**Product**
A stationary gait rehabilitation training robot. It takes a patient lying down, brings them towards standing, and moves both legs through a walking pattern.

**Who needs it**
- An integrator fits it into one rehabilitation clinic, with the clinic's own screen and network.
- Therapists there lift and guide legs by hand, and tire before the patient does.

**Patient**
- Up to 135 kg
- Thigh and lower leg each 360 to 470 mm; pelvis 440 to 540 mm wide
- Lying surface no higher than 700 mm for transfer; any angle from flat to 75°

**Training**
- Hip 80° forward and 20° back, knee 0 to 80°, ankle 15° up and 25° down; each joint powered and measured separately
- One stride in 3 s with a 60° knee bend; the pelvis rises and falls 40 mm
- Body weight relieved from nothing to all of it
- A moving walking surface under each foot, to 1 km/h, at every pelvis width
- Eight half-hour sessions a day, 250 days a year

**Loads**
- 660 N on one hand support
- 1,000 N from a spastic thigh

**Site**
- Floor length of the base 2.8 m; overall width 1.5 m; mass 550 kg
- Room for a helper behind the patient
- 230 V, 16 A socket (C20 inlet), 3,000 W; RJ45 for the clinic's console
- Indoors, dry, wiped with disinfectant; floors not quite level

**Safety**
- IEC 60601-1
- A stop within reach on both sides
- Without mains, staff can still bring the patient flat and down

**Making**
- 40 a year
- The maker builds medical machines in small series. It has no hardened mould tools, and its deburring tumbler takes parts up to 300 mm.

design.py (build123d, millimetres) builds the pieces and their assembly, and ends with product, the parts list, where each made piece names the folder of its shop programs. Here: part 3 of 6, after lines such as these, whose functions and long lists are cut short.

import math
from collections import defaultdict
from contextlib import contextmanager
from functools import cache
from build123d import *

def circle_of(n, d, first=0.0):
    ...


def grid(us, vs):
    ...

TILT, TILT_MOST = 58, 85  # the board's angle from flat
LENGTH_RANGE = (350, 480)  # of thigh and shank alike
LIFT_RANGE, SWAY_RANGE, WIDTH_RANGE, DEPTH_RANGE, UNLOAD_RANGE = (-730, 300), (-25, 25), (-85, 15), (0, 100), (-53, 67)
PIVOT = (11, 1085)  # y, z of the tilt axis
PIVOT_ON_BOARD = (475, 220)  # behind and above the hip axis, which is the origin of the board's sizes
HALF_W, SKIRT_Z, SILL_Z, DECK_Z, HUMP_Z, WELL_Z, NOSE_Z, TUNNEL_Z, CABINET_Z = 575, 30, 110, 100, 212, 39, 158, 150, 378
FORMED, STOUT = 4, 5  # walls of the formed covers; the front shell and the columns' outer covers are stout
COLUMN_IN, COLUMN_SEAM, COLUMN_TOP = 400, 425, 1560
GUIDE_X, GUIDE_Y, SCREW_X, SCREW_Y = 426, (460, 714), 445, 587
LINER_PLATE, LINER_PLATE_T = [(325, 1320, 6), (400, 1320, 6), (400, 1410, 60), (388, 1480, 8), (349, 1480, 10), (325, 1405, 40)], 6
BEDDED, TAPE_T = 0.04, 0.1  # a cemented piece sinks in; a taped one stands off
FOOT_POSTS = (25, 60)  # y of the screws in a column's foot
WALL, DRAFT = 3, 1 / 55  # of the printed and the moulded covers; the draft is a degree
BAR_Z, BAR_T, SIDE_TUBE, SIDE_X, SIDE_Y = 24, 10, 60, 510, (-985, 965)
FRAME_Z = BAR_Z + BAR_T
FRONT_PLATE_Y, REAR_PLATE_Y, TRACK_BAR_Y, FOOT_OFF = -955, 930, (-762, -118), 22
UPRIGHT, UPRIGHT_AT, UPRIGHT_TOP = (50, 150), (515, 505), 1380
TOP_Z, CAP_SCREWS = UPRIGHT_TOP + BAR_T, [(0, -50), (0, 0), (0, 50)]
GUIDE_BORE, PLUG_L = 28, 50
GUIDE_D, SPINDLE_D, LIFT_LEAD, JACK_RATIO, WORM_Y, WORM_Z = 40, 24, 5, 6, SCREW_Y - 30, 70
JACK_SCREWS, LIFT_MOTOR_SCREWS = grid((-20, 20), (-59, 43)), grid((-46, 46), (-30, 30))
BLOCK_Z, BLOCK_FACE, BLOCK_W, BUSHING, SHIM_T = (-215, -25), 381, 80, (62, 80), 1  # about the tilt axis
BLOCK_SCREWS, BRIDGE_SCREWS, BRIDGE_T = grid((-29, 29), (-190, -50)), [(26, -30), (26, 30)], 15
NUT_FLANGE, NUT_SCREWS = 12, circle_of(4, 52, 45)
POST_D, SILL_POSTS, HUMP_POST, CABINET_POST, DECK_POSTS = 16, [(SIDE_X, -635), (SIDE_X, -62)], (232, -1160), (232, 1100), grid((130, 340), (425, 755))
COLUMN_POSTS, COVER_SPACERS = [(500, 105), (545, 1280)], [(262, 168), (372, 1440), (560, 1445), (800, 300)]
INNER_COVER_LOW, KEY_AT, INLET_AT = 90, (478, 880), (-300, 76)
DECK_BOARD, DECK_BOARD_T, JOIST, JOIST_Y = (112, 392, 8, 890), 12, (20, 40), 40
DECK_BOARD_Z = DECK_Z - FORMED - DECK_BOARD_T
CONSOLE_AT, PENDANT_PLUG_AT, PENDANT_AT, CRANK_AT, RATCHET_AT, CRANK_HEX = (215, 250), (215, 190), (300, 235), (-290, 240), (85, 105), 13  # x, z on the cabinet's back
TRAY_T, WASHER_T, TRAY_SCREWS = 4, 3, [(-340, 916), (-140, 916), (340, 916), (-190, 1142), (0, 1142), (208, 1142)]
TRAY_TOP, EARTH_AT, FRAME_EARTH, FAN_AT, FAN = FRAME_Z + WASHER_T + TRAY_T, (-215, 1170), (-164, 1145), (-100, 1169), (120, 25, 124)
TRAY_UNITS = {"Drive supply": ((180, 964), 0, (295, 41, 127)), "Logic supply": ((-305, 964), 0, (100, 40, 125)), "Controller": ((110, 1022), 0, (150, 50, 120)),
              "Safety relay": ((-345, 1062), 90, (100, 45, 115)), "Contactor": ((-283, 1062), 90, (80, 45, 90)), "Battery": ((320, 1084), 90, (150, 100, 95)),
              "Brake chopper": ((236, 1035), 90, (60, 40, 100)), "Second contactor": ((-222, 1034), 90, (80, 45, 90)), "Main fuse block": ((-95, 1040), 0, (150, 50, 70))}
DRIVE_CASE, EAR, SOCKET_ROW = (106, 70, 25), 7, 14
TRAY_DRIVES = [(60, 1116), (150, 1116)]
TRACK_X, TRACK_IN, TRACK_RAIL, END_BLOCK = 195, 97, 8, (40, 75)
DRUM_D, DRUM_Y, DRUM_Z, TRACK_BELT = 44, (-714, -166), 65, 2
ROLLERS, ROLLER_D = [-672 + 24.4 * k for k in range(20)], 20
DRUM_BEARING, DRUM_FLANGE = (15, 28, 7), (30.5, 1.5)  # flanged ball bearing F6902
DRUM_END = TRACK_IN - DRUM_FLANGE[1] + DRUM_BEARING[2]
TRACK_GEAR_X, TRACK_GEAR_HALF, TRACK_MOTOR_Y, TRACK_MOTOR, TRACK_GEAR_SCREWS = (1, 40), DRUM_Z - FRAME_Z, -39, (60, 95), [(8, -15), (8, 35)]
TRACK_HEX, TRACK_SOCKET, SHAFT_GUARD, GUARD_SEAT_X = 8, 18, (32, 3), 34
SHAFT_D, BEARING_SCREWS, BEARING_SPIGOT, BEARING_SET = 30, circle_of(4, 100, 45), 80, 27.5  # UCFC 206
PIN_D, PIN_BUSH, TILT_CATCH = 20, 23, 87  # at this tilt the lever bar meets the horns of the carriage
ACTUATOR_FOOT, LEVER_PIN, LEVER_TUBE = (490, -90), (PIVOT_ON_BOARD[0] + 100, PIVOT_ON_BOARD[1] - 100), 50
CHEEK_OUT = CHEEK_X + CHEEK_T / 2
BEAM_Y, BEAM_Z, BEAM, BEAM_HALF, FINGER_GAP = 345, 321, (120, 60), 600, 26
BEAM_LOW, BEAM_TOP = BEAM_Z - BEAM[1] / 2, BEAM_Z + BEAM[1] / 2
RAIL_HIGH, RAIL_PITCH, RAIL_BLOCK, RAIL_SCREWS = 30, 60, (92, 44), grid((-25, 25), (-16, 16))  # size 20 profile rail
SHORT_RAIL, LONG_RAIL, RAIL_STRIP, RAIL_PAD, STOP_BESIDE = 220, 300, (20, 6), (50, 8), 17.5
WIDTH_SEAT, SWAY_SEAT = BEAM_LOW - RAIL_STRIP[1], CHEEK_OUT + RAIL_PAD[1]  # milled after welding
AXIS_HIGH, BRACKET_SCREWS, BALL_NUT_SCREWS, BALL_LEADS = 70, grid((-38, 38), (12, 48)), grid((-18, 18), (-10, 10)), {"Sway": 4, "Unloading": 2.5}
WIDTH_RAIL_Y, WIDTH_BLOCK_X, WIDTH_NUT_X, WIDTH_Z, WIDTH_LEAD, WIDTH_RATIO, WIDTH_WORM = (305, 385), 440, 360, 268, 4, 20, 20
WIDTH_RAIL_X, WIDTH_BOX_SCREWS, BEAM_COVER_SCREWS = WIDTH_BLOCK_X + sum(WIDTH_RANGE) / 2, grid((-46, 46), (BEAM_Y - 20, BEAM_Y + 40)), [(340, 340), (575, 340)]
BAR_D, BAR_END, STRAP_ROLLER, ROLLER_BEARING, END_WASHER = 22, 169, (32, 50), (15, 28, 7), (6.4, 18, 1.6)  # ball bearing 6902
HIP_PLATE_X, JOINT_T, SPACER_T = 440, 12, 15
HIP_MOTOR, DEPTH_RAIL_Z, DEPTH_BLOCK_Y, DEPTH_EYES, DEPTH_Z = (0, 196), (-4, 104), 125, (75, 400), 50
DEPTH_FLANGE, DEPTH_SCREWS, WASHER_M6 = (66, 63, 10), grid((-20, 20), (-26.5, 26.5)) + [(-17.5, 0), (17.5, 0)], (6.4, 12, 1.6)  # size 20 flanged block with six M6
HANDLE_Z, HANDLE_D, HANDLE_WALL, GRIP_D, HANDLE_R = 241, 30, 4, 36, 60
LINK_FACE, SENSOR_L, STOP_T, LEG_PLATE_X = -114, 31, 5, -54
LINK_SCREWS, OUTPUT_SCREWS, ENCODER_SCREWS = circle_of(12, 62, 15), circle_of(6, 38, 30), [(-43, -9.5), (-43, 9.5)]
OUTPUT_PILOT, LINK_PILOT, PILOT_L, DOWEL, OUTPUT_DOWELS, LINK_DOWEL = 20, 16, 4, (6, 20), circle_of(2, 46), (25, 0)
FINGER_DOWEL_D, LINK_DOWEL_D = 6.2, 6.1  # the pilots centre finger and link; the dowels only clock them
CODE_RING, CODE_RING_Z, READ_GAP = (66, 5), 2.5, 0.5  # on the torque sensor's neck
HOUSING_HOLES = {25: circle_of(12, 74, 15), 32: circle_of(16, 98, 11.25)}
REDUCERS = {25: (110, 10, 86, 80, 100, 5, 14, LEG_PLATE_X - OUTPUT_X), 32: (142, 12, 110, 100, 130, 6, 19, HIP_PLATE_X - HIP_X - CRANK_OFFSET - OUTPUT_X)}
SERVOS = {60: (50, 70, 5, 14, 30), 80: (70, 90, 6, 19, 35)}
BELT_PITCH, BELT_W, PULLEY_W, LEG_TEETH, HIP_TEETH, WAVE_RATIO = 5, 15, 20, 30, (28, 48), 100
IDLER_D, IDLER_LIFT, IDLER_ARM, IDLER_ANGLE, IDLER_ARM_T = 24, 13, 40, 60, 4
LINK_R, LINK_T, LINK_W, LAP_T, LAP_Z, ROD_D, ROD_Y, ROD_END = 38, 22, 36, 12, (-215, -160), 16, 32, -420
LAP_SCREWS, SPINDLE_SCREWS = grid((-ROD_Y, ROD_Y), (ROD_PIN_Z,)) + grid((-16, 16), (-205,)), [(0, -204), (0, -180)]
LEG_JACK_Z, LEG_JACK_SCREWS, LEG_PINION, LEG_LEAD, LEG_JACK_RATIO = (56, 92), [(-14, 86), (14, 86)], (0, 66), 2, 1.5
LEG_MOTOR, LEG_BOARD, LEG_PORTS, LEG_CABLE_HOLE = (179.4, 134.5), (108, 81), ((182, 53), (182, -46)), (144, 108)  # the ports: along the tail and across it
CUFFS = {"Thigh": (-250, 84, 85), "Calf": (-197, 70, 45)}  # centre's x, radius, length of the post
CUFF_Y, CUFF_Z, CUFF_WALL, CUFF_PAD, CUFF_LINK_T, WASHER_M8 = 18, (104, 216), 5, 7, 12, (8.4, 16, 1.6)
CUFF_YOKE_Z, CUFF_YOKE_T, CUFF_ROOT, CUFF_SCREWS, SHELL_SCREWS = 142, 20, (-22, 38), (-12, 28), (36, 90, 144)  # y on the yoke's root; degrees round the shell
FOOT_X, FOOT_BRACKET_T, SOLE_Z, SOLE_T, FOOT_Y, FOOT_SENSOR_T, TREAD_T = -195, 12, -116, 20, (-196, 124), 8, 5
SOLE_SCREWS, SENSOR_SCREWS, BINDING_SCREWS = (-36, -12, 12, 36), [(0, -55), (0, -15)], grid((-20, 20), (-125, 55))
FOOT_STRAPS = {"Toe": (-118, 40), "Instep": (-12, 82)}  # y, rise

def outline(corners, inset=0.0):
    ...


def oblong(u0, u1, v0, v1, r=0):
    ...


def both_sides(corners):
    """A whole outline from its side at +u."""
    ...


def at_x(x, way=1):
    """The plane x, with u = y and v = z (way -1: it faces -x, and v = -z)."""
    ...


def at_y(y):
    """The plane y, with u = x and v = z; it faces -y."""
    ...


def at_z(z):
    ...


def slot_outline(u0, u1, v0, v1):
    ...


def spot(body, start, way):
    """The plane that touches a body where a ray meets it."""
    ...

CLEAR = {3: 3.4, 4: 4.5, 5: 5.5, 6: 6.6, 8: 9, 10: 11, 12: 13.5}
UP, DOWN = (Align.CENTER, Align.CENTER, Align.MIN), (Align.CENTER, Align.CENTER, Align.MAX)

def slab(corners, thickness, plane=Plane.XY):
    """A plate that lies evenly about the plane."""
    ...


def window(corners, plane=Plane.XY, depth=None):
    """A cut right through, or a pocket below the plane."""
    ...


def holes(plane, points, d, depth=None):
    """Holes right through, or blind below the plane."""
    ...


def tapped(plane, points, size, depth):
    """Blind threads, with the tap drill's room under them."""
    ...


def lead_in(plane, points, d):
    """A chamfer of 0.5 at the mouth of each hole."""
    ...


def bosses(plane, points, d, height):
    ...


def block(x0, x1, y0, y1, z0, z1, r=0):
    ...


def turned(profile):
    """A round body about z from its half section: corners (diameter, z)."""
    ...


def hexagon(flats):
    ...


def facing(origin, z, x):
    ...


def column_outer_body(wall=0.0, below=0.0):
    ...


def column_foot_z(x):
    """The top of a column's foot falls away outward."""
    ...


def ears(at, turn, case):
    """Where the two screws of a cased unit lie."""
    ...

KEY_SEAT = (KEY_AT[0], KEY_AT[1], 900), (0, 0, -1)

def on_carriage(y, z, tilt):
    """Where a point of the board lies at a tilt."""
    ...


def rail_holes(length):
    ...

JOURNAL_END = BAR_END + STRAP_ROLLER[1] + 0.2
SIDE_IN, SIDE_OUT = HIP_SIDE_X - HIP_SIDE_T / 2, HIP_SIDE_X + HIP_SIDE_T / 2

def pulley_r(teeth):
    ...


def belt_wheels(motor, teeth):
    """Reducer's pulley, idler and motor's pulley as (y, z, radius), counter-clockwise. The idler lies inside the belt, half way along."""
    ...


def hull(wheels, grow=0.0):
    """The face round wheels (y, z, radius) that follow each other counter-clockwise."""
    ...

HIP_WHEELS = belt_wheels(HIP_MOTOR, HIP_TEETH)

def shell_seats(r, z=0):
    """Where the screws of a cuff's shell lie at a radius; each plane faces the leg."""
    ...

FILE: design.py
def cuff_shell(name):
    """A trough that is open to the front, so that the leg is laid in."""
    r = CUFFS[name][1]
    with BuildPart() as part:
        with Locations(Pos(0, 0, CUFF_Z[0]) * Rot(0, 0, -5)):
            Cylinder(r, CUFF_Z[1] - CUFF_Z[0], arc_size=190, align=(None, None, Align.MIN))
        fillet(part.edges().filter_by(GeomType.CIRCLE), 2)
        holes(Plane.XY, [(0, 0)], 2 * (r - CUFF_WALL))
        for seat in shell_seats(r - CUFF_WALL - 1, CUFF_YOKE_Z):
            holes(seat, [(0, 0)], CLEAR[5], 10)
            holes(seat, [(0, 0)], 10.5, 2)
    return part.part


@cache
def make_thigh_cuff_shell():
    return cuff_shell("Thigh")


@cache
def make_calf_cuff_shell():
    return cuff_shell("Calf")


# ---- foot: x = 0 in its middle
FOOT_HALF = LINK_FACE - FOOT_BRACKET_T - FOOT_X
SOLE = oblong(-FOOT_HALF, FOOT_HALF, *FOOT_Y, 58)
TREAD_Z = SOLE_Z + SOLE_T + FOOT_SENSOR_T
BINDING_Z, BINDING_HALF = TREAD_Z + TREAD_T, FOOT_HALF - 7

@cache
def make_foot_bracket():
    with BuildPart() as part:
        slab(both_sides([(48, SOLE_Z, 5), (48, SOLE_Z + SOLE_T, 8), (24, -62, 30), (24, -10)]), FOOT_BRACKET_T, Plane.YZ)
        bosses(at_x(-FOOT_BRACKET_T / 2), [(0, 0)], 2 * LINK_R, FOOT_BRACKET_T)
        holes(Plane.YZ, LINK_SCREWS, CLEAR[5])
        holes(Plane.YZ, [(0, 0)], LINK_PILOT)
        holes(Plane.YZ, [(LINK_DOWEL[1], -LINK_DOWEL[0])], LINK_DOWEL_D)
        holes(Plane.YZ, [(y, SOLE_Z + SOLE_T / 2) for y in SOLE_SCREWS], CLEAR[6])
    return part.part


@cache
def make_sole_plate():
    under = facing((0, 0, SOLE_Z), (0, 0, -1), (-1, 0, 0))
    with BuildPart() as part:
        extrude(at_z(SOLE_Z) * outline(SOLE), amount=SOLE_T)
        for y0, y1, half in ((FOOT_Y[0] + 20, -134, 40), (-126, -72, 56), (2, 52, 42), (60, FOOT_Y[1] - 18, 42)):
            for s in (1, -1):
                window(oblong(*sorted((4 * s, half * s)), y0, y1, 13), under, 14)
        holes(Plane.XY, SENSOR_SCREWS, CLEAR[6])
        holes(under, SENSOR_SCREWS, 11, 11)
        for s in (1, -1):
            tapped(at_x(s * FOOT_HALF, s), [(y, s * (SOLE_Z + SOLE_T / 2)) for y in SOLE_SCREWS], 6, 16)
    return part.part


@cache
def make_tread_plate():
    with BuildPart() as part:
        extrude(outline(SOLE, 2), amount=TREAD_T)
        holes(Plane.XY, BINDING_SCREWS, CLEAR[5])
    return part.part


@cache
def make_foot_binding():
    plan = oblong(-BINDING_HALF, BINDING_HALF, FOOT_Y[0] + 3, FOOT_Y[1] - 3, 56)
    side = [(-200, -10), (140, -10), (140, 122, 0), (84, 122, 30), (30, 44, 50), (-140, 30, 20), (-165, 8, 10), (-200, 8)]
    with BuildPart() as part:
        extrude(outline(plan), amount=125)
        extrude(at_z(8) * outline(plan, 5), amount=125, mode=Mode.SUBTRACT)
        extrude(at_x(-100) * outline(side), amount=200, mode=Mode.INTERSECT)
        holes(Plane.XY, BINDING_SCREWS, CLEAR[5])
        holes(at_z(8), BINDING_SCREWS, 10.5, 3)
        anchors = [(y, 20) for y, _ in FOOT_STRAPS.values()]
        for x in (1 - BINDING_HALF, BINDING_HALF - 11):
            bosses(at_x(x), anchors, 12, 10)
        holes(Plane.YZ, anchors, 3.2)
    return part.part


# ---- standard parts
CAP_HEADS = {3: (5.5, 2.5), 4: (7, 3), 5: (8.5, 4), 6: (10, 5), 8: (13, 6), 10: (16, 8), 12: (18, 10)}  # ISO 4762: head, key
BUTTON_HEADS = {4: (7.6, 2.2, 2.5), 5: (9.5, 2.75, 3), 6: (10.5, 3.3, 4)}  # ISO 7380: head, height, key


def socket(flats, top, depth):
    extrude(at_z(top) * outline(hexagon(flats)), amount=-depth, mode=Mode.SUBTRACT)


@cache
def make_screw(d, length):
    head, key = CAP_HEADS[d]
    with BuildPart() as part:
        turned([(0, -length), (d - 1, -length), (d, 0.5 - length), (d, 0), (head, 0), (head, 0.9 * d), (head - 0.2 * d, d), (0, d)])
        socket(key, d, 0.55 * d)
    return part.part


@cache
def make_button_screw(d, length):
    head, high, key = BUTTON_HEADS[d]
    with BuildPart() as part:
        turned([(0, -length), (d - 1, -length), (d, 0.5 - length), (d, 0), (head, 0), (head, 0.15 * high), (0.9 * head, 0.4 * high), (0.45 * head, high), (0, high)])
        socket(key, high, 0.6 * high)
    return part.part


@cache
def make_set_screw(d, length):
    with BuildPart() as part:
        turned([(0, -length), (d - 1.2, -length), (d, 0.6 - length), (d, 0), (0, 0)])
        socket(d / 2, 0, 0.39 * length)
    return part.part


@cache
def make_tapping_screw(d, length):
    with BuildPart() as part:
        turned([(0, -length), (0.2 * d, -length), (d, 0.8 * d - length), (d, 0), (1.9 * d, 0), (1.9 * d, 0.45 * d), (1.25 * d, 0.74 * d), (0, 0.74 * d)])
    return part.part


def sleeve(outer, inner, length):
    with BuildPart() as part:
        turned([(inner, 0), (outer, 0), (outer, length), (inner, length)])
    return part.part


@cache
def make_standoff(length):
    with BuildPart() as part:
        extrude(outline(hexagon(7)), amount=length)
        Cylinder(2, 6, align=DOWN)
        holes(at_z(length), [(0, 0)], 4, 10)
    return part.part


@cache
def make_levelling_foot(top):
    with BuildPart() as part:
        turned([(0, 0), (62, 0), (64, 2), (64, 9), (40, 13), (10, 15), (10, top), (0, top)])
        extrude(at_z(BAR_Z - 5) * outline(hexagon(16)), amount=5)  # its lock nut
    return part.part


# ---- bought units of the base
LOWEST_NUT = PIVOT[1] + LIFT_RANGE[0] + BLOCK_Z[0] - BRIDGE_T - NUT_FLANGE
WORM_AT = (WORM_Y - SCREW_Y, WORM_Z - FRAME_Z)


@cache
def make_jack_housing():
    with BuildPart() as part:
        block(-32, 32, -68, 52, 0, 10, 6)
        block(-32, 32, -50, 34, 0, 66, 8)
        Cylinder(23, LOWEST_NUT - FRAME_Z, align=UP)
        holes(at_z(400), [(0, 0)], SPINDLE_D + 0.1, 385)
        holes(at_z(46.05), [(0, 0)], 35.2, 20.1)
        holes(Plane.YZ, [WORM_AT], 20.1)
        holes(at_x(22.05), [WORM_AT], 24.2, 44.1)
        holes(Plane.XY, JACK_SCREWS, CLEAR[8])
    return part.part


@cache
def make_jack_spindle():
    top = TOP_Z - FRAME_Z
    with BuildPart() as part:
        turned([(0, 15.1), (SPINDLE_D, 15.1), (SPINDLE_D, 26), (30, 26), (35, 33), (35, 39), (30, 46), (SPINDLE_D, 46), (SPINDLE_D, top - 2), (15.95, top - 2), (15.95, top + BAR_T), (0, top + BAR_T)])
    return part.part


@cache
def make_jack_worm():
    with BuildPart() as part:
        turned([(0, -32), (20, -32), (20, -22), (24, -22), (24, 22), (20, 22), (20, 32), (0, 32)])
        socket(14.2, 32, 42)
    return part.part


@cache
def make_jack_nut():
    with BuildPart() as part:
        turned([(SPINDLE_D + 0.1, -NUT_FLANGE), (66, -NUT_FLANGE), (66, 0), (36, 0), (36, 44), (SPINDLE_D + 0.1, 44)])
        holes(Plane.XY, NUT_SCREWS, 6)
    return part.part


@cache
def make_lift_motor():
    with BuildPart() as part:
        block(-56, 56, -42, 42, 0, 8, 5)
        block(-35, 35, -45, 45, 0, 90, 6)
        extrude(at_y(45) * outline(oblong(-40, 40, 10, 90, 10)), amount=-170)
        holes(Plane.YZ, [(0, WORM_AT[1])], 25.1)
        holes(at_x(15.05), [(0, WORM_AT[1])], 44.2, 30.1)
        holes(Plane.XY, LIFT_MOTOR_SCREWS, CLEAR[8])
        extrude(at_z(90) * outline(hexagon(CRANK_HEX)), amount=14)  # for the hand crank; it turns with the gear
    return part.part


@cache
def make_lift_motor_sleeve():
    with BuildPart() as part:
        turned([(0, -37), (25, -37), (25, -15), (44, -15), (44, 15), (25, 15), (25, 37), (0, 37)])
        socket(14.2, 37, 74)
    return part.part


@cache
def make_ball_bushing():
    return sleeve(BUSHING[0] - 0.03, GUIDE_D + 0.06, BUSHING[1])


@cache
def make_cased_unit(length, width, height):
    """A supply, relay or drive as its case, two ears and a recess for its sockets"""
    with BuildPart() as part:
        block(-length / 2, length / 2, -width / 2, width / 2, 0, height, 3)
        block(-length / 2 - 2 * EAR, length / 2 + 2 * EAR, -12, 12, 0, 3, 3)
        holes(Plane.XY, ears((0, 0), 0, (length,)), CLEAR[4])
        for s in (1, -1)[:1 + (height < width / 2)]:
            window(oblong(5 - length / 2, length / 2 - 5, *sorted((s * (width / 2 - SOCKET_ROW), s * width))), at_z(height), 10)  # a row of keyed sockets; a drive has two
    return part.part


@cache
def make_mains_inlet():
    with BuildPart() as part:
        block(-28, 28, -20, 26, 0, 60, 3)
        block(-28 - 2 * EAR, 28 + 2 * EAR, -12, 12, 0, 3, 3)
        holes(Plane.XY, ears((0, 0), 0, (56,)), CLEAR[4])
        window(oblong(-16, 16, 23, 47, 3), at_y(10), 20)  # IEC 60320 C20
    return part.part


@cache
def make_earth_stud():
    with BuildPart() as part:
        turned([(0, -TRAY_T), (4, -TRAY_T), (4, 0), (9, 0), (9, 2.5), (4, 2.5), (4, 14), (0, 14)])  # toothed lock washer and ring lugs
        extrude(at_z(2.5) * outline(hexagon(7)), amount=3.2)
    return part.part


@cache
def make_cabinet_fan():
    """Its blades aren't drawn"""
    side, depth, high = FAN
    axis = [(0, high - side / 2)]
    with BuildPart() as part:
        block(-side / 2, side / 2, -depth / 2, depth / 2, 0, high)
        block(-side / 2 - 2 * EAR, side / 2 + 2 * EAR, -12, 12, 0, 3, 3)
        holes(Plane.XZ, axis, side - 5)
        bosses(at_y(depth / 2), axis, 44, depth)
        block(-side / 2, side / 2, depth / 2 - 4, depth / 2, axis[0][1] - 3, axis[0][1] + 3)
        holes(Plane.XY, ears((0, 0), 0, FAN), CLEAR[4])
    return part.part


def panel_switch(head):
    """For a 22 mm panel hole; the panel's face is z = 0."""
    with BuildPart() as part:
        turned([(0, -40), (20, -40), (20, -14), (22, -14), (22, 0), *head])
    return part.part


@cache
def make_key_switch():
    return panel_switch([(40, 0), (40, 3), (32, 9), (16, 9), (16, 12), (0, 12)])


@cache
def make_stop_button():
    return panel_switch([(30, 0), (30, 20), (35, 22), (35, 34), (28, 40), (0, 42)])


@cache
def make_panel_socket():
    return panel_switch([(30, 0), (30, 4), (22, 5), (22, 14), (0, 14)])


@cache
def make_pendant():
    """Its back is toward z = 0. A pair of keys each for lift, tilt, width, hip depth and unloading."""
    with BuildPart() as part:
        block(-35, 35, -86, 84, 3, 33, 12)
        bosses(at_z(33), grid((-16, 16), range(-8, 73, 20)), 14, 1.5)
    return part.part


@cache
def make_pendant_holster():
    with BuildPart() as part:
        block(-39, 39, -90, -20, 0, 37, 4)
        window(oblong(-35.3, 35.3, -86, 0, 11), at_z(33.3), 30.3)
        window(oblong(-8, 8, -100, 0), at_z(37), 27)  # for the lead
    return part.part


@cache
def make_hand_crank():
    """It lies in its two clips, with which it is drawn as one"""
    with BuildPart() as part:
        block(-5, 5, -92, 92, 7, 23, 3)
        bosses(at_x(0), [(80, 15)], 22, 60)
        bosses(at_x(-80), [(-80, 15)], 22, 80)
        extrude(at_x(60) * Pos(80, 15) * outline(hexagon(CRANK_HEX + 0.2)), amount=-16, mode=Mode.SUBTRACT)
        for y in (-40, 40):
            block(-12, 12, y - 10, y + 10, 0, 26, 2)
    return part.part


@cache
def make_tilt_ratchet():
    """Its long socket reaches the tilt actuator's hexagon through the carriage arm. It lies in its two clips, with which it is drawn as one"""
    with BuildPart() as part:
        block(-90, 72, -48, -34, 9, 21, 3)
        bosses(at_y(-30), [(72, 15)], 26, 22)
        bosses(at_y(65), [(72, 15)], 19, 95)
        extrude(at_y(65) * Pos(72, 15) * outline(hexagon(CRANK_HEX + 0.2)), amount=16, mode=Mode.SUBTRACT)
        block(-60, -40, -51, -31, 0, 24, 2)
        block(60, 84, 20, 40, 0, 26, 2)
    return part.part


@cache
def make_panel_nut():
    with BuildPart() as part:
        extrude(outline(hexagon(27)), amount=4)
        holes(Plane.XY, [(0, 0)], 22)
    return part.part


@cache
def make_drum_axle():
    with BuildPart() as part:
        turned([(0, -TRACK_IN), (12, -TRACK_IN), (12, -80), (34, -80), (34, 80), (12, 80), (12, TRACK_IN), (0, TRACK_IN)])
        for s in (1, -1):
            holes(facing((0, 0, s * TRACK_IN), (0, 0, s), (1, 0, 0)), [(0, 0)], 6, 14)
    return part.part


@cache
def make_drum_shell():
    with BuildPart() as part:
        turned([(12.1, -95), (DRUM_D, -95), (DRUM_D, 95), (12.1, 95), (12.1, 80.1), (36, 80.1), (36, -80.1), (12.1, -80.1)])
    return part.part


@cache
def make_drive_drum():
    """A tube with a journal welded into each end; its inside isn't drawn"""
    shoulder = TRACK_IN - DRUM_FLANGE[1] - 0.1
    half = [(DRUM_D, 95), (18, 95), (18, shoulder), (DRUM_BEARING[0], shoulder), (DRUM_BEARING[0], DRUM_END), (0, DRUM_END)]
    with BuildPart() as part:
        turned([(d, -z) for d, z in half[::-1]] + half)
        socket(TRACK_HEX + 0.2, DRUM_END, TRACK_SOCKET)
    return part.part


@cache
def make_drum_bearing():
    """Its flange lies against the inside of the rail."""
    (bore, seat, width), (flange, thick) = DRUM_BEARING, DRUM_FLANGE
    with BuildPart() as part:
        turned([(bore + 0.1, 0), (flange, 0), (flange, thick), (seat + 0.02, thick), (seat + 0.02, width - 0.5), (seat - 1, width), (bore + 0.1, width)])
    return part.part


@cache
def make_track_motor():
    """A servo motor on a flat gear case; z = 0 on their axes. The case's pulleys and belt aren't drawn"""
    (x0, x1), half, (flange, length), y, axis = TRACK_GEAR_X, TRACK_GEAR_HALF, TRACK_MOTOR, TRACK_MOTOR_Y, [(DRUM_Y[1], 0)]
    with BuildPart() as part:
        extrude(at_x(x0) * outline(oblong(DRUM_Y[1] - half, y + half, -half, half, 8)), amount=x1 - x0)
        extrude(at_x(x1) * outline(oblong(y - flange / 2, y + flange / 2, -flange / 2, flange / 2, 6)), amount=length)
        block(x1 + 26, x1 + 66, y + flange / 2 - 1, y + flange / 2 + 8, -9, 9, 2)  # power and encoder sockets
        holes(at_x(x1), axis, SHAFT_GUARD[0] + 0.2, x1 - GUARD_SEAT_X)
        holes(at_x(GUARD_SEAT_X), axis, 20.1, 30.05)
        holes(at_x(GUARD_SEAT_X - 2.95), axis, 50.2, 17.1)
        holes(Plane.XY, [(x, TRACK_BAR_Y[1] + v) for x, v in TRACK_GEAR_SCREWS], CLEAR[6])
    return part.part


@cache
def make_track_motor_sleeve():
    with BuildPart() as part:
        turned([(0, -30), (20, -30), (20, -20), (50, -20), (50, -3), (20, -3), (20, 0), (0, 0)])
        socket(TRACK_HEX + 0.2, 0, TRACK_SOCKET)
    return part.part


@cache
def make_roller_bed():
    with BuildPart() as part:
        bosses(at_x(-92), [(y, 0) for y in ROLLERS], ROLLER_D - 0.2, 184)
        bosses(at_x(-TRACK_IN - TRACK_RAIL - 1), [(y, 0) for y in ROLLERS], 10, 2 * (TRACK_IN + TRACK_RAIL + 1))
        for s in (1, -1):
            slab(oblong(ROLLERS[0] - 8, ROLLERS[-1] + 8, -8, 8), 2, at_x(s * (TRACK_IN - 1)))
    return part.part


def belt(wheels, thickness, width):
    """A closed belt on wheels (y, z, radius), evenly about x = 0. A toothed one is drawn without its teeth"""
    with BuildPart() as part:
        extrude(at_x(-width / 2) * (hull(wheels, thickness) - hull(wheels)), amount=width, dir=(1, 0, 0))
    return part.part


@cache
def make_track_belt():
    return belt([(y, DRUM_Z, DRUM_D / 2 - 0.2) for y in DRUM_Y], TRACK_BELT, 184)  # stretched onto the drums


# ---- bought units of carriage and board
@cache
def make_flange_bearing():
    with BuildPart() as part:
        turned([(45.1, -8), (BEARING_SPIGOT, -8), (BEARING_SPIGOT, 0), (125, 0), (125, 12), (80, 12), (74, 23), (45.1, 23), (45.1, 18.05), (53.1, 18.05), (53.1, 1.95), (45.1, 1.95)])  # UCFC 206
        holes(Plane.XY, BEARING_SCREWS, CLEAR[10])
    return part.part


@cache
def make_flange_bearing_ring():
    with BuildPart() as part:
        turned([(SHAFT_D, -6), (45, -6), (45, 2), (53, 2), (53, 18), (45, 18), (45, 32), (SHAFT_D, 32)])
        holes(at_x(24), [(0, BEARING_SET)], 6, 14)
    return part.part


@cache
def make_cable_clamp():
    with BuildPart() as part:
        slab(oblong(-13, 13, -68, 9, 4), 12, Plane.YZ)
        for v, d in ((0, CLEAR[5]), (-40, 17), (-58, 9)):
            holes(Plane.YZ, [(0, v)], d)
    return part.part


def actuator_length(tilt):
    return math.dist(on_carriage(*LEVER_PIN, tilt), ACTUATOR_FOOT)


@cache
def make_tilt_actuator():
    short, long = actuator_length(TILT_MOST + 1), actuator_length(-1)
    with BuildPart() as part:
        slab([(-21, -21, 21), (21, -21, 21), (21, 40), (-21, 40)], 30, Plane.YZ)
        block(-42, 42, -38, 116, 36, 96, 32)
        bosses(at_z(96), [(0, 0)], 60, 249)
        bosses(at_z(96), [(0, 74)], 78, 160)
        extrude(at_x(42) * Pos(40, 66) * outline(hexagon(CRANK_HEX)), amount=16)  # for the ratchet; it turns with the worm
        holes(at_z(345), [(0, 0)], 36.1, 200)
        holes(at_z(long - 300), [(0, 0)], 44.1, long - short + 20)
        holes(Plane.YZ, [(0, 0)], PIN_D + 0.05)
    return part.part


@cache
def make_tilt_actuator_rod():
    with BuildPart() as part:
        turned([(0, -320), (44, -320), (44, -300), (36, -300), (36, -46), (29, -40), (29, -12), (0, -12)])
        bosses(at_x(-15), [(0, 0)], 42, 30)
        holes(Plane.YZ, [(0, 0)], PIN_D + 0.05)
    return part.part


RAIL_SECTION = both_sides([(10, 0), (10, 7), (8, 9), (8, 12), (10, 14), (10, 17.5)])


@cache
def make_rail(length):
    with BuildPart() as part:
        slab(RAIL_SECTION, length, Plane.YZ)
        holes(Plane.XY, [(x, 0) for x in rail_holes(length)], 5.8)
        holes(at_z(17.5), [(x, 0) for x in rail_holes(length)], 9.5, 8.5)
    return part.part


def block_on_rail():
    block(-RAIL_BLOCK[0] / 2, RAIL_BLOCK[0] / 2, -RAIL_BLOCK[1] / 2, RAIL_BLOCK[1] / 2, 4.6, RAIL_HIGH)
    extrude(at_x(-50) * outline(RAIL_SECTION, -0.04), amount=100, mode=Mode.SUBTRACT)


@cache
def make_rail_block():
    with BuildPart() as part:
        block_on_rail()
        holes(at_z(RAIL_HIGH), RAIL_SCREWS, 5, 7.5)
    return part.part


@cache
def make_flanged_rail_block():
    length, width, thick = DEPTH_FLANGE
    with BuildPart() as part:
        block_on_rail()
        block(-length / 2, length / 2, -width / 2, width / 2, RAIL_HIGH - thick, RAIL_HIGH)
        holes(at_z(RAIL_HIGH), DEPTH_SCREWS, 6, thick)
    return part.part


@cache
def make_screw_bracket():
    """Fixed bearing and motor seat of a ball screw: z along the screw, toward the motor."""
    with BuildPart() as part:
        block(-30, 30, -AXIS_HIGH, 30, 0, 60)
        block(-46, 46, -AXIS_HIGH, 10 - AXIS_HIGH, 0, 60)
        holes(Plane.XY, [(0, 0)], 12.1)
        holes(at_z(60), [(0, 0)], 40, 40)
        holes(at_z(60), [(0, 0)], SERVOS[60][0], 4)
        holes(at_z(60), circle_of(4, SERVOS[60][1], 45), 5, 12)
        holes(Plane.XZ, BRACKET_SCREWS, CLEAR[6])
        holes(facing((0, 30, 0), (0, 1, 0), (1, 0, 0)), [(10, -46)], 8, 20)  # a key reaches the coupling's clamp screw here
        window(oblong(-18, 18, 18 - AXIS_HIGH, -26, 4))
    return part.part


@cache
def make_ball_screw(length):
    with BuildPart() as part:
        turned([(0, -length), (16, -length), (16, -0.05), (12, -0.05), (12, 20.05), (32, 20.05), (32, 54), (14, 54), (14, 29), (0, 29)])  # with its clamp coupling
    return part.part


@cache
def make_ball_nut(way):
    """Its flange stands on z = 0; its body runs up (way 1) or down."""
    with BuildPart() as part:
        block(-26, 26, -18, 18, 0, 8, 8)
        bosses(at_z(0 if way > 0 else -34), [(0, 0)], 28, 42)
        holes(Plane.XY, [(0, 0)], 16.1)
        holes(Plane.XY, BALL_NUT_SCREWS, CLEAR[5])
    return part.part


@cache
def make_servo(flange, length):
    """Its face is z = 0 and its shaft points to +z."""
    pilot, circle, screw, shaft, _ = SERVOS[flange]
    half, corners = flange / 2, circle_of(4, circle, 45)
    with BuildPart() as part:
        block(-half, half, -half, half, -length, 0, flange / 10)
        for u, v in corners:
            window(oblong(u - 8 + 2.5 * math.copysign(1, u), u + 8 + 2.5 * math.copysign(1, u), v - 8 + 2.5 * math.copysign(1, v), v + 8 + 2.5 * math.copysign(1, v), 5), at_z(-8), length)
        Cylinder(pilot / 2, 3, align=UP)
        block(half - 1, half + 8, -9, 9, -66, -26, 2)  # power and encoder sockets
        holes(at_z(3), [(0, 0)], shaft + 0.1, 30)
        holes(at_z(-14.95), [(0, 0)], flange * 0.55 + 1, 60.1)
        holes(Plane.XY, corners, CLEAR[screw])
    return part.part


def flatted(shaft, z0, z1):
    window(oblong(shaft / 2 - 1, shaft, -shaft, shaft), at_z(z1), z1 - z0)


@cache
def make_servo_rotor(flange):
    shaft, out = SERVOS[flange][3:]
    with BuildPart() as part:
        turned([(0, -75), (flange * 0.55, -75), (flange * 0.55, -15), (shaft, -15), (shaft, out), (0, out)])
        flatted(shaft, 12, out)
    return part.part


@cache
def make_width_gearbox():
    worm = (0, BEAM_Y + WIDTH_WORM)
    with BuildPart() as part:
        block(-32, 32, 315, 397, 232, BEAM_LOW, 5)
        block(-54, 54, 315, 397, BEAM_LOW - 8, BEAM_LOW, 5)
        holes(Plane.YZ, [(BEAM_Y, WIDTH_Z)], 16.1)
        for s in (1, -1):
            holes(at_x(s * 20 + 3.05), [(BEAM_Y, WIDTH_Z)], 22.2, 6.1)
        holes(at_z(280.05), [worm], 22.1, 42.1)
        holes(at_z(240), [worm], 15, 8)
        holes(at_z(235.5), [worm], SERVOS[60][0], 4)
        holes(at_z(244), [(u, worm[1] + v) for u, v in circle_of(4, SERVOS[60][1], 45)], 5, 12)
        holes(Plane.XY, WIDTH_BOX_SCREWS, CLEAR[5])
        holes(facing((0, 397, 0), (0, 1, 0), (1, 0, 0)), [(6, -250)], 8, 28)  # a key reaches the hub's clamp screw here
    return part.part


@cache
def make_width_worm():
    with BuildPart() as part:
        turned([(14, 6), (22, 6), (22, 48), (0, 48), (0, 31), (14, 31)])
    return part.part


@cache
def make_width_spindle():
    half = WIDTH_NUT_X + WIDTH_RANGE[1] + 24
    with BuildPart() as part:
        Cylinder(8, 2 * half)
        for s in (1, -1):
            bosses(at_z(s * 20 - 3), [(0, 0)], 22, 6)
            socket(8, s * half, s * 10)  # a key turns it back by hand, against the clutch
    return part.part


@cache
def make_width_nut():
    low = WIDTH_SEAT - RAIL_HIGH - WIDTH_Z
    with BuildPart() as part:
        block(-20, 20, -27, 27, low, 4, 3)
        block(-20, 20, -14, 14, low, 14)
        holes(Plane.YZ, [(0, 0)], 16.1)
        holes(at_z(low + 12), [(0, -20), (0, 20)], 5, 12)
    return part.part


STRAP_X = BAR_END + STRAP_ROLLER[1] / 2


@cache
def make_strap_load_cell():
    """Its foot turns on a strap bar; the origin is on the cheek."""
    axis, step, end = STRAP_X - CHEEK_OUT, BAR_END - CHEEK_OUT + 0.1, JOURNAL_END - CHEEK_OUT - 0.1
    with BuildPart() as part:
        Cylinder(14, end, align=UP)
        bosses(at_x(14), [(0, axis)], 25, 100)
        bosses(at_x(9), [(0, axis)], 14, 6)
        slab(oblong(110, 134, axis - 12, axis + 12, 6), 5, Plane.XZ)
        window(slot_outline(121, 127, axis - 8, axis + 8), Plane.XZ)
        holes(Plane.XY, [(0, 0)], ROLLER_BEARING[0] + 0.1)
        holes(at_z(step), [(0, 0)], BAR_D + 0.1, step)
    return part.part


@cache
def make_strap_buckle():
    with BuildPart() as part:
        block(-28, 28, -6, 6, -20, 20, 3)
        window(oblong(-23, 23, -1.5, 1.5))
        window(oblong(-20, 20, -12, 12, 4), Plane.XZ)
    return part.part


@cache
def make_carabiner():
    """It hangs from the origin. Its screw gate is drawn shut, as one with the ring"""
    ring = oblong(-28, 28, -104, 0, 27)
    with BuildPart() as part:
        extrude(at_y(5) * (outline(ring) - outline(ring, 10)), amount=10)
        fillet(part.edges().filter_by(lambda e: abs(e.center().Y) > 4.9), 4)
        bosses(at_z(-68), [(23, 0)], 15, 30)
    return part.part


# ---- bought units of the legs
DEPTH_X = SIDE_IN - 22


@cache
def make_depth_actuator():
    with BuildPart() as part:
        bosses(at_x(-15), [(0, 0)], 24, 37)
        turned([(0, 8), (20, 8), (20, 14), (36, 14), (36, 205), (0, 205)])
        holes(at_z(205), [(0, 0)], 16.1, 60)
        holes(at_z(DEPTH_EYES[1] - DEPTH_EYES[0] - 170), [(0, 0)], 22.1, DEPTH_RANGE[1] + 10)
        holes(at_x(22), [(0, 0)], 8, 18)
    return part.part


@cache
def make_depth_actuator_rod():
    with BuildPart() as part:
        turned([(0, -180), (22, -180), (22, -170), (16, -170), (16, -6), (0, -6)])
        bosses(at_x(HIP_PLATE_X + JOINT_T - DEPTH_X), [(0, 0)], 22, 34)
        holes(Plane.YZ, [(0, 0)], CLEAR[8])
    return part.part


@cache
def make_reducer_housing(size):
    flange, thick, body, pilot, circle, screw, shaft, high = REDUCERS[size]
    with BuildPart() as part:
        turned([(shaft + 0.1, -JOINT_T), (pilot - 1, -JOINT_T), (pilot, 0.5 - JOINT_T), (pilot, 0), (flange, 0), (flange, thick), (body, thick), (body, high - 1), (60.1, high - 1),
                (60.1, 14.05), (66.1, 14.05), (66.1, 7.95), (60.1, 7.95), (60.1, 1.95), (shaft + 0.1, 1.95)])
        holes(Plane.XY, circle_of(8, circle, 22.5), CLEAR[screw])
        holes(at_z(high - 1), HOUSING_HOLES[size], 5, 8)
    return part.part


@cache
def make_reducer_output(size):
    high = REDUCERS[size][-1]
    with BuildPart() as part:
        turned([(0, 8.05), (50.2, 8.05), (50.2, 2), (60, 2), (60, 8), (66, 8), (66, 14), (60, 14), (60, high), (0, high)])
        holes(at_z(high), OUTPUT_SCREWS, 8, 14.5)
        holes(at_z(high), [(0, 0)], OUTPUT_PILOT, PILOT_L + 1)
        lead_in(at_z(high), [(0, 0)], OUTPUT_PILOT)
        holes(at_z(high), OUTPUT_DOWELS, DOWEL[0], 8)
    return part.part


@cache
def make_wave_generator(size):
    """Like a servo's rotor, its shaft points to +z."""
    shaft = REDUCERS[size][6]
    with BuildPart() as part:
        turned([(0, -8), (50, -8), (50, -2), (shaft, -2), (shaft, 34), (0, 34)])
        flatted(shaft, 14, 34)
    return part.part


@cache
def make_torque_sensor():
    """One spigot passes through the stop finger into the reducer, and the other centres the link."""
    a, b, low, high = OUTPUT_PILOT - 0.03, LINK_PILOT - 0.03, -STOP_T - PILOT_L, SENSOR_L + PILOT_L
    with BuildPart() as part:
        turned([(12, low), (a - 1, low), (a, low + 0.5), (a, 0), (60, 0), (60, 9), (2 * LINK_R, 9), (2 * LINK_R, SENSOR_L), (b, SENSOR_L), (b, high - 0.5), (b - 1, high), (12, high)])
        holes(Plane.XY, OUTPUT_SCREWS, CLEAR[8])
        holes(at_z(SENSOR_L), OUTPUT_SCREWS, 14, SENSOR_L - 8)
        holes(at_z(SENSOR_L), LINK_SCREWS, 5, 15)
        holes(at_z(8), OUTPUT_DOWELS, DOWEL[0], 8)
        holes(at_z(SENSOR_L), [LINK_DOWEL], DOWEL[0], DOWEL[1] / 2)
    return part.part


@cache
def make_dowel(d, length):
    with BuildPart() as part:
        turned([(0, 0), (0.8 * d, 0), (d, 0.1 * d), (d, length - 0.1 * d), (0.8 * d, length), (0, length)])
    return part.part


@cache
def make_encoder_head():
    face = -CODE_RING[0] / 2 - READ_GAP
    with BuildPart() as part:
        block(face - 16, face, -14, 14, 0, 5, 2)
        block(face - 16, face, -6, 6, 0, 1 + CODE_RING_Z + CODE_RING[1])
        holes(Plane.XY, ENCODER_SCREWS, CLEAR[3])
    return part.part


@cache
def make_belt_tensioner():
    """The origin is on its screw. Its toothed roller is one piece with the arm"""
    with BuildPart() as part:
        extrude(outline(slot_outline(-9, IDLER_ARM + 9, -9, 9)), amount=IDLER_ARM_T)
        bosses(at_z(IDLER_ARM_T), [(IDLER_ARM, 0)], IDLER_D, PULLEY_W - 2)
        holes(Plane.XY, [(0, 0)], CLEAR[5])
    return part.part


@cache
def make_pulley(teeth, bore, flanged):
    r = pulley_r(teeth)
    with BuildPart() as part:
        Cylinder(r, PULLEY_W, align=UP)
        holes(Plane.XY, circle_of(teeth, 2 * r - 1.2, 180 / teeth), 3.1)
        for z in (0, PULLEY_W - 1.5) * flanged:
            bosses(at_z(z), [(0, 0)], 2 * r + 5, 1.5)
        holes(Plane.XY, [(0, 0)], bore)
        holes(at_x(r + 1), [(0, PULLEY_W / 2)], 5, r + 1)
    return part.part


@cache
def make_leg_belt():
    return belt(belt_wheels(LEG_MOTOR, (LEG_TEETH, LEG_TEETH)), 1.8, BELT_W)


@cache
def make_hip_belt():
    return belt(HIP_WHEELS, 1.8, BELT_W)


@cache
def make_length_jack():
    """A bevel wheel round the nut meets the pinion; they aren't drawn"""
    with BuildPart() as part:
        extrude(at_x(-14) * outline(oblong(-20, 20, *LEG_JACK_Z, 4)), amount=34)
        holes(Plane.XY, [(0, 0)], 12.1)
        holes(at_x(20), [LEG_PINION], 10.1, 20)
        holes(at_x(16.05), [LEG_PINION], 16.1, 6.1)
        holes(Plane.YZ, LEG_JACK_SCREWS, CLEAR[4])
    return part.part


@cache
def make_length_pinion():
    with BuildPart() as part:
        turned([(0, 6.5), (4, 6.5), (10, 8.5), (10, 10), (16, 10), (16, 16), (10, 16), (10, 65), (0, 65)])
        flatted(10, 50, 65)
    return part.part


@cache
def make_length_counter():
    with BuildPart() as part:
        extrude(at_x(20) * outline(oblong(-36, 13, -15, 15, 4)), amount=27)
        window(oblong(-32, -19, -11, 11, 2), at_x(47), 1.5)
        holes(Plane.YZ, [(0, 0)], 10.2)
    return part.part


@cache
def make_length_spindle():
    short, long = LEG_JACK_Z[1] - LENGTH_RANGE[0], LEG_JACK_Z[0] - LENGTH_RANGE[1]
    with BuildPart() as part:
        turned([(0, long - 5), (16, long - 5), (16, long), (12, long), (12, short), (13.96, short), (13.96, LAP_Z[1] - 1), (0, LAP_Z[1] - 1)])
        holes(Plane.YZ, SPINDLE_SCREWS, 4.2)
    return part.part


@cache
def make_length_crank():
    with BuildPart() as part:
        Cylinder(11, 19, align=UP)
        extrude(at_z(12) * outline(oblong(-48, 0, -7, 7, 6)), amount=7)
        bosses(at_z(19), [(-40, 0)], 13, 16)
        holes(at_z(17), [(0, 0)], 10, 17)
        holes(at_x(12), [(0, 9)], 4, 12)
    return part.part

@cache
def make_cuff_strap(name):
    """The pad lines the shell and wraps over the leg; its webbing runs right round the outside of the shell."""
    r, band = CUFFS[name][1], (CUFF_YOKE_Z + CUFF_YOKE_T / 2 + 2, CUFF_Z[1] - 4)
    with BuildPart() as part:
        add(Pos(0, 0, CUFF_Z[0] + 2) * sleeve(2 * (r - CUFF_WALL), 2 * (r - CUFF_WALL - CUFF_PAD), CUFF_Z[1] - CUFF_Z[0] - 4))
        fillet(part.edges().filter_by(GeomType.CIRCLE), 3)
        add(Pos(0, 0, band[0]) * sleeve(2 * r + 4, 2 * r, band[1] - band[0]))
        with Locations(Pos(0, 0, band[0]) * Rot(0, 0, 190)):
            add(Solid.make_cylinder(r + 1, band[1] - band[0], angle=160) - Solid.make_cylinder(r - CUFF_WALL - 2, band[1] - band[0]))
    return part.part


@cache
def make_foot_strap(name):
    top = FOOT_STRAPS[name][1] + 20
    arch = oblong(-BINDING_HALF, BINDING_HALF, -100, top, min(top - 30, 56))
    with BuildPart() as part:
        extrude(at_y(18) * (outline(arch, -3) - outline(arch)), amount=36)
        window(oblong(-99, 99, -120, 9), Plane.XZ)
        holes(Plane.YZ, [(0, 20)], 4.5)
    return part.part


@cache
def make_foot_sensor():
    with BuildPart() as part:
        block(-32, 32, -140, 70, 1.5, FOOT_SENSOR_T, 8)
        block(-32, 32, -70, 0, 0, FOOT_SENSOR_T)
        holes(Plane.XY, SENSOR_SCREWS, 6)
        holes(Plane.XY, BINDING_SCREWS, 5)
    return part.part


def make_grommet(hole, bore, groove, lip):
    """For a hole in a wall whose outer face is z = 0; it is half a millimetre over size."""
    d = hole + 0.5
    with BuildPart() as part:
        turned([(bore, -groove[0] - 2), (d + 2 * lip, -groove[0] - 2), (d + 2 * lip, -groove[0]), (d, -groove[0]), (d, groove[1]), (d + 5, groove[1]), (d + 5, groove[1] + 1.5), (bore, groove[1] + 1.5)] if lip else
               [(bore, -groove[0]), (d, -groove[0]), (d, groove[1]), (bore, groove[1])])
    return part.part


@cache
def make_leg_grommet():
    with BuildPart() as part:
        add(make_grommet(26, 0, (WALL + 0.6, 0), 3.5))
        window(slot_outline(-9.7, 9.7, -2.2, 7.6))
        holes(Plane.XY, [(0, -7.2)], 5)
    return part.part


@cache
def make_handle_plug():
    stem = HANDLE_D - 2 * HANDLE_WALL - 0.3
    with BuildPart() as part:
        turned([(0, -16), (stem, -16), (stem, 0), (GRIP_D - 2, 0), (GRIP_D - 2, 2), (GRIP_D - 8, 4), (0, 4)])
    return part.part


# ---- where each copy lies, on which body, and when it goes in
X, Y, Z = Vector(1, 0, 0), Vector(0, 1, 0), Vector(0, 0, 1)
PLACES, BODIES, ORDER, JOINS, NAMED = defaultdict(list), defaultdict(list), [], [], {}
BODIES["base"] = []
BENCH = [ORDER]
SIDES = ((1, "left"), (-1, "right"))


def numbers(v):
    return [round(c, 5) + 0.0 for c in Vector(v)]


class Frame:
    """The sizes of a sub-assembly, laid into the product. On side -1 they are mirrored in x."""

    def __init__(self, body, place=Location(), side=1):
        self.body, self.place, self.side = body, place, side

    def moved(self, body=None, to=(0, 0, 0), turn=0):
        return Frame(body or self.body, self.place * Pos(self.side * to[0], to[1], to[2]) * Rot(turn, 0, 0), self.side)

    def point(self, p):
        p = Vector(p)
        return (self.place * Pos(self.side * p.X, p.Y, p.Z)).position

    def way(self, v):
        return (self.point(v) - self.point((0, 0, 0))).normalized()

    def copy(self, piece, at=(0, 0, 0), z=Z, x=None, even="y", body=None):
        """Lays a copy with its origin at "at". even: the piece's plane of symmetry, by which it serves on both sides."""
        z = Vector(z)
        x = Vector(x) if x is not None else (X if abs(z.normalized().X) < 0.9 else Y)
        x = x - z.normalized() * x.dot(z.normalized())
        flip = lambda axis: -1 if self.side < 0 and even == axis else 1
        PLACES[piece].append(Location(Plane(self.point(at), self.way(x) * flip("x"), self.way(z) * flip("z"))))
        name = f"{piece}-{len(PLACES[piece])}"
        BODIES[body or self.body].append(name)
        return name

    def step(self, names, way=Z, travel=None, then=None, **words):
        """A step of the assembly. Seen from their place, the copies come along way; then: further moves, farther out."""
        if then is not None:
            words["path"] = [numbers(self.way(move) * move.length) for move in (Vector(way).normalized() * travel, *(then if isinstance(then, list) else [then]))]
        elif way is not None:
            words |= {"from": numbers(self.way(way)), "travel": travel or 300}
        BENCH[-1].append({"put": list(names), **words})
        return names

    def put(self, piece, at=(0, 0, 0), z=Z, x=None, even="y", body=None, way=Z, travel=None, **words):
        return self.step([self.copy(piece, at, z, x, even, body)], way, travel, **words)[0]

    def flat(self, piece, at=(0, 0, 0), way=Z, travel=None, body=None, even="x", then=None):
        """A piece that is drawn as it lies, evenly about one of its planes."""
        return self.put(piece, at, even=even, body=body, way=way, travel=travel, then=then)

    def handed(self, piece, way, travel=None, then=None):
        return self.flat(f"{'Left' if self.side > 0 else 'Right'} {piece}", way=way, travel=travel, then=then)

    def screws(self, size, length, points, out, kind="Screw", body=None, then=None, travel=None, lock=None):
        """Screws whose heads bear at the points, and that come from "out". Cap and set screws get thread lock, which must not touch ABS."""
        lock = kind in ("Screw", "Set screw") if lock is None else lock
        piece = f"{kind} {'' if kind == 'Tapping screw' else 'M'}{size}x{length}" + {True: ", thread lock", False: ""}.get(lock, f", {lock}")
        return self.step([self.copy(piece, p, out, body=body) for p in points], out, travel or length + 4, then)


@contextmanager
def group(name):
    """What is built aside first."""
    BENCH.append([])
    yield "@" + name
    ORDER.append({"group": name, "steps": BENCH.pop()})


def join(how, first, *others):
    JOINS.extend([other, first, how] for other in others)


def on_x(x, points):
    return [(x, y, z) for y, z in points]


def on_y(y, points):
    return [(x, y, z) for x, z in points]


def on_z(z, points):
    return [(x, y, z) for x, y in points]


def shifted(points, du, dv):
    return [(u + du, v + dv) for u, v in points]


def mirrored(points):
    return [(s * u, v) for s in (1, -1) for u, v in points]


BASE = Frame("base")
CARRIAGE = BASE.moved("carriage", (0, 0, PIVOT[1]))
BOARD = CARRIAGE.moved("board", (0, PIVOT[0], 0), TILT - 90).moved(to=(0, -PIVOT_ON_BOARD[0], -PIVOT_ON_BOARD[1]))


def sided(frame, side, body=None):
    return Frame(body or frame.body, frame.place, side)


def cased_unit(f, piece, case, at, z, x, lock=True):
    f.put(piece, at, z, x, "x", way=z, travel=60)
    return f.screws(4, 8, [Vector(at) + Vector(x) * s * (case[0] / 2 + EAR) + Vector(z) * 3 for s in (1, -1)], z, lock=lock)


def rail_with_screws(f, length, at, along, up, screw=16):
    piece = "Long rail" if length == LONG_RAIL else "Short rail"
    f.put(piece, at, up, along, way=up, travel=40)
    f.screws(5, screw, [Vector(at) + Vector(along) * s + Vector(up) * 9 for s in rail_holes(length)], up)


def servo(f, name, flange, at, z, x, rotor, then=None):
    """Puts a motor on its seat, and screws it down."""
    _, circle, screw, _, shaft = SERVOS[flange]
    pair = f.step([f.copy(f"{name} motor", at, z, x), f.copy(f"{name} motor rotor", at, z, x, body=rotor)], -Vector(z), shaft + 3, then)
    y = Vector(z).cross(Vector(x))
    for s in (1, -1):
        f.screws(screw, 16 if screw == 5 else 18, [Vector(at) + Vector(x) * u + y * v - Vector(z) * 8 for u, v in circle_of(4, circle, 45) if u * s > 0], -Vector(z),
                 then=None if then is None else [Vector(x) * s * 30, then])
    NAMED[rotor] = pair
    return pair


def cover_screws(f, plane, points, **way):
    f.screws(4, 10, [plane.offset(WALL).from_local_coords(p) for p in points], plane.z_dir, "Button screw", **way)


def lay_base_frame():
    mid = BAR_Z + BAR_T / 2
    bed = BASE.flat("Lift bed", (0, SCREW_Y, mid))
    bars = [BASE.put("End plate", (0, FRONT_PLATE_Y, mid), x=-X), BASE.flat("End plate", (0, REAR_PLATE_Y, mid))] + [BASE.flat("Cross bar", (0, y, mid)) for y in TRACK_BAR_Y]
    tubes = [sided(BASE, s).flat("Side tube", (SIDE_X, 0, FRAME_Z + SIDE_TUBE / 2)) for s, _ in SIDES]
    joist = BASE.flat("Deck joist", (0, JOIST_Y, DECK_BOARD_Z - JOIST[1] / 2))
    for (s, _), tube in zip(SIDES, tubes):
        f = sided(BASE, s)
        upright = f.flat("Upright", (*UPRIGHT_AT, FRAME_Z + SIDE_TUBE))
        join("weld", tube, bed, *bars, joist, upright, *[f.flat("Sill post", (*p, FRAME_Z + SIDE_TUBE)) for p in SILL_POSTS],  # MAG fillets
             *[f.flat("Foot post", (SIDE_X, y, FRAME_Z + SIDE_TUBE)) for y in FOOT_POSTS])
        join("weld", upright, f.flat("Upright cap", (*UPRIGHT_AT, UPRIGHT_TOP + BAR_T / 2)),
             *[f.put("Column post", (UPRIGHT_AT[0] - UPRIGHT[0] / 2, *p), -X, way=-X, travel=100) for p in COLUMN_POSTS])
        join("weld", bed, *[f.flat("Deck post", (*p, FRAME_Z)) for p in DECK_POSTS])
        join("weld", bars[0], f.flat("Hump post", (*HUMP_POST, FRAME_Z)))
        join("weld", bars[1], f.flat("Cabinet post", (*CABINET_POST, FRAME_Z)))
    BASE.step([BASE.copy("Levelling foot", (x, y, 0)) for x, y in grid((SIDE_X, -SIDE_X), (FRONT_PLATE_Y, TRACK_BAR_Y[1] + FOOT_OFF, REAR_PLATE_Y))], -Z, 40)
    BASE.step([BASE.copy("Middle foot", (0, y, 0)) for y in TRACK_BAR_Y], -Z, 40)


def lay_lift():
    with group("lift drive") as drive:
        BASE.flat("Cross shaft", (0, WORM_Y, WORM_Z), body="lift shaft")
        NAMED["lift motor"] = BASE.step([BASE.copy("Lift motor", (0, WORM_Y, FRAME_Z)), BASE.copy("Lift motor sleeve", (0, WORM_Y, WORM_Z), X, body="lift shaft")], X, 520)
        for s, side in SIDES:
            f, foot = sided(BASE, s), (SCREW_X, SCREW_Y, FRAME_Z)
            NAMED[f"{side} jack"] = f.step([f.copy("Jack housing", foot, even="x"), f.copy("Jack worm", (SCREW_X, WORM_Y, WORM_Z), -X, body="lift shaft"), f.copy("Jack spindle", foot, body=f"{side} lift spindle"),
                                            f.copy("Jack nut", (SCREW_X, SCREW_Y, PIVOT[1] + BLOCK_Z[0] - BRIDGE_T), body="carriage")], X, 80)
            c, low = sided(CARRIAGE, s), BLOCK_Z[0] - BRIDGE_T
            c.flat("Nut bridge", (SCREW_X, SCREW_Y, low + BRIDGE_T / 2), even="y", travel=560)
            c.screws(6, 25, on_z(BLOCK_Z[0], shifted(NUT_SCREWS, SCREW_X, SCREW_Y)), Z)
            for y in GUIDE_Y:
                with group(f"{side} block {y}") as bushed:
                    housing = c.put("Bushing block", (GUIDE_X, y, 0))
                    bushings = [c.put("Ball bushing", (GUIDE_X, y, z), way=way, travel=90) for z, way in ((BLOCK_Z[0], -Z), (BLOCK_Z[1] - BUSHING[1], Z))]
                    join("glue", housing, *bushings)  # retaining compound
                c.step([bushed], Z, 560)
                NAMED.setdefault(f"{side} top bushing", bushings[1])
            c.screws(8, 30, [p for y in GUIDE_Y for p in on_z(low, shifted(BRIDGE_SCREWS, GUIDE_X, y))], -Z)
    BASE.step([drive], Y, 140, Z * 1500)
    BASE.screws(8, 16, on_z(FRAME_Z + 8, shifted(LIFT_MOTOR_SCREWS, 0, WORM_Y)), Z)
    for s, side in SIDES:
        f = sided(BASE, s)
        for row, way in ((JACK_SCREWS[::2], -Y), (JACK_SCREWS[1::2], Y)):
            f.screws(8, 20, on_z(FRAME_Z + 10, shifted(row, SCREW_X, SCREW_Y)), Z, then=way * 220)
        shafts = []
        for y in GUIDE_Y:
            with group(f"{side} guide {y}") as guide:
                shafts.append(f.put("Guide shaft", (GUIDE_X, y, FRAME_Z)))
                ends = ((FRAME_Z + PLUG_L + 0.5, -Z), (TOP_Z - PLUG_L - 0.5, Z))
                join("glue", shafts[-1], *[f.put("Shaft plug", (GUIDE_X, y, z), way, way=way, travel=60) for z, way in ends])  # retaining compound
            f.step([guide], Z, 1420)
        f.screws(12, 30, [(GUIDE_X, y, BAR_Z) for y in GUIDE_Y], -Z)
        NAMED[f"{side} buffer"] = f.put("Lift buffer", (GUIDE_X, GUIDE_Y[0], PIVOT[1] + BLOCK_Z[1] + LIFT_RANGE[1]), travel=60)
        join("press", shafts[0], NAMED[f"{side} buffer"])
        plate = f.flat("Top plate", (SCREW_X, SCREW_Y, TOP_Z + BAR_T / 2), even="z", travel=60)
        join("press", plate, f.put("Spindle bush", (SCREW_X, SCREW_Y, TOP_Z), travel=30))
        f.screws(12, 30, [(GUIDE_X, y, TOP_Z + BAR_T) for y in GUIDE_Y], Z)
        f.screws(10, 20, on_z(TOP_Z + BAR_T, shifted(CAP_SCREWS, *UPRIGHT_AT)), Z)
        with group(f"{side} liner") as liner:
            join("glue", f.handed("column liner", -X), f.flat("Liner plate", (COLUMN_IN + BEDDED - LINER_PLATE_T / 2, 0, 0), -X, 20),  # solvent cement
                 *f.step([f.copy("Slot hood", (COLUMN_IN + BEDDED, y, 0)) for y in GUIDE_Y], -X, 30))
        f.step([liner], -X, 50, Z * 1600)
        f.screws(5, 12, on_x(COLUMN_IN, COLUMN_POSTS), -X, "Button screw")


def lay_electrics():
    with group("tray") as tray:
        BASE.flat("Electrical tray", (0, 0, TRAY_TOP - TRAY_T / 2))
        for at in TRAY_DRIVES:
            cased_unit(BASE, "Servo drive", DRIVE_CASE, (*at, TRAY_TOP), Z, Y, False)
        cased_unit(BASE, "Mains inlet", (56,), (INLET_AT[0], 1160, TRAY_TOP), Z, X, False)
        cased_unit(BASE, "Cabinet fan", FAN, (*FAN_AT, TRAY_TOP), Z, X, False)
        for piece, (at, turn, case) in TRAY_UNITS.items():
            cased_unit(BASE, piece, case, (*at, TRAY_TOP), Z, Y if turn else X, False)
        BASE.put("Earth stud", (*EARTH_AT, TRAY_TOP), travel=30)
    BASE.put("Earth stud", (*FRAME_EARTH, FRAME_Z), travel=30)
    BASE.step([BASE.copy("Thick washer", p) for p in on_z(FRAME_Z, TRAY_SCREWS)], Z, 20)
    BASE.step([tray], Z, 400)
    BASE.screws(5, 16, on_z(TRAY_TOP, TRAY_SCREWS), Z)


def lay_track_motors():
    for s, side in SIDES:
        f = sided(BASE, s)
        NAMED[f"{side} track motor"] = f.step([f.copy("Track motor", (0, 0, DRUM_Z), even="z"), f.copy("Track motor sleeve", (GUARD_SEAT_X, DRUM_Y[1], DRUM_Z), X, body=f"{side} drum")], Z, 120)
        f.screws(6, 70, on_z(DRUM_Z + TRACK_GEAR_HALF, shifted(TRACK_GEAR_SCREWS, 0, TRACK_BAR_Y[1])), Z)


def panel_switch_in(f, piece, seat, wall):
    f.put(piece, seat.offset(0.04).origin, seat.z_dir, way=seat.z_dir, travel=50)  # on its gasket
    f.put("Panel nut", seat.offset(-wall - 4).origin, seat.z_dir, way=-seat.z_dir, travel=40)


def lay_column_covers():
    for s, side in SIDES:
        f = sided(BASE, s)
        with group(f"{side} column cover") as cover:
            shell = f.handed("column cover", Z)
            join("glue", shell, *[f.put("Cover spacer", (HALF_W - 3 - STOUT, *p), -X, way=-X, travel=200) for p in COVER_SPACERS])  # solvent cement
            if s > 0:
                panel_switch_in(f, "Key switch", spot(column_outer_body(0.0), *KEY_SEAT), STOUT)
        f.step([cover], X, 200)
        f.screws(5, 16, on_x(COLUMN_IN, COVER_SPACERS), -X, "Button screw", travel=40)
        f.screws(5, 16, [(SIDE_X, y, column_foot_z(SIDE_X - BUTTON_HEADS[5][0] / 2)) for y in FOOT_POSTS], Z, "Button screw")
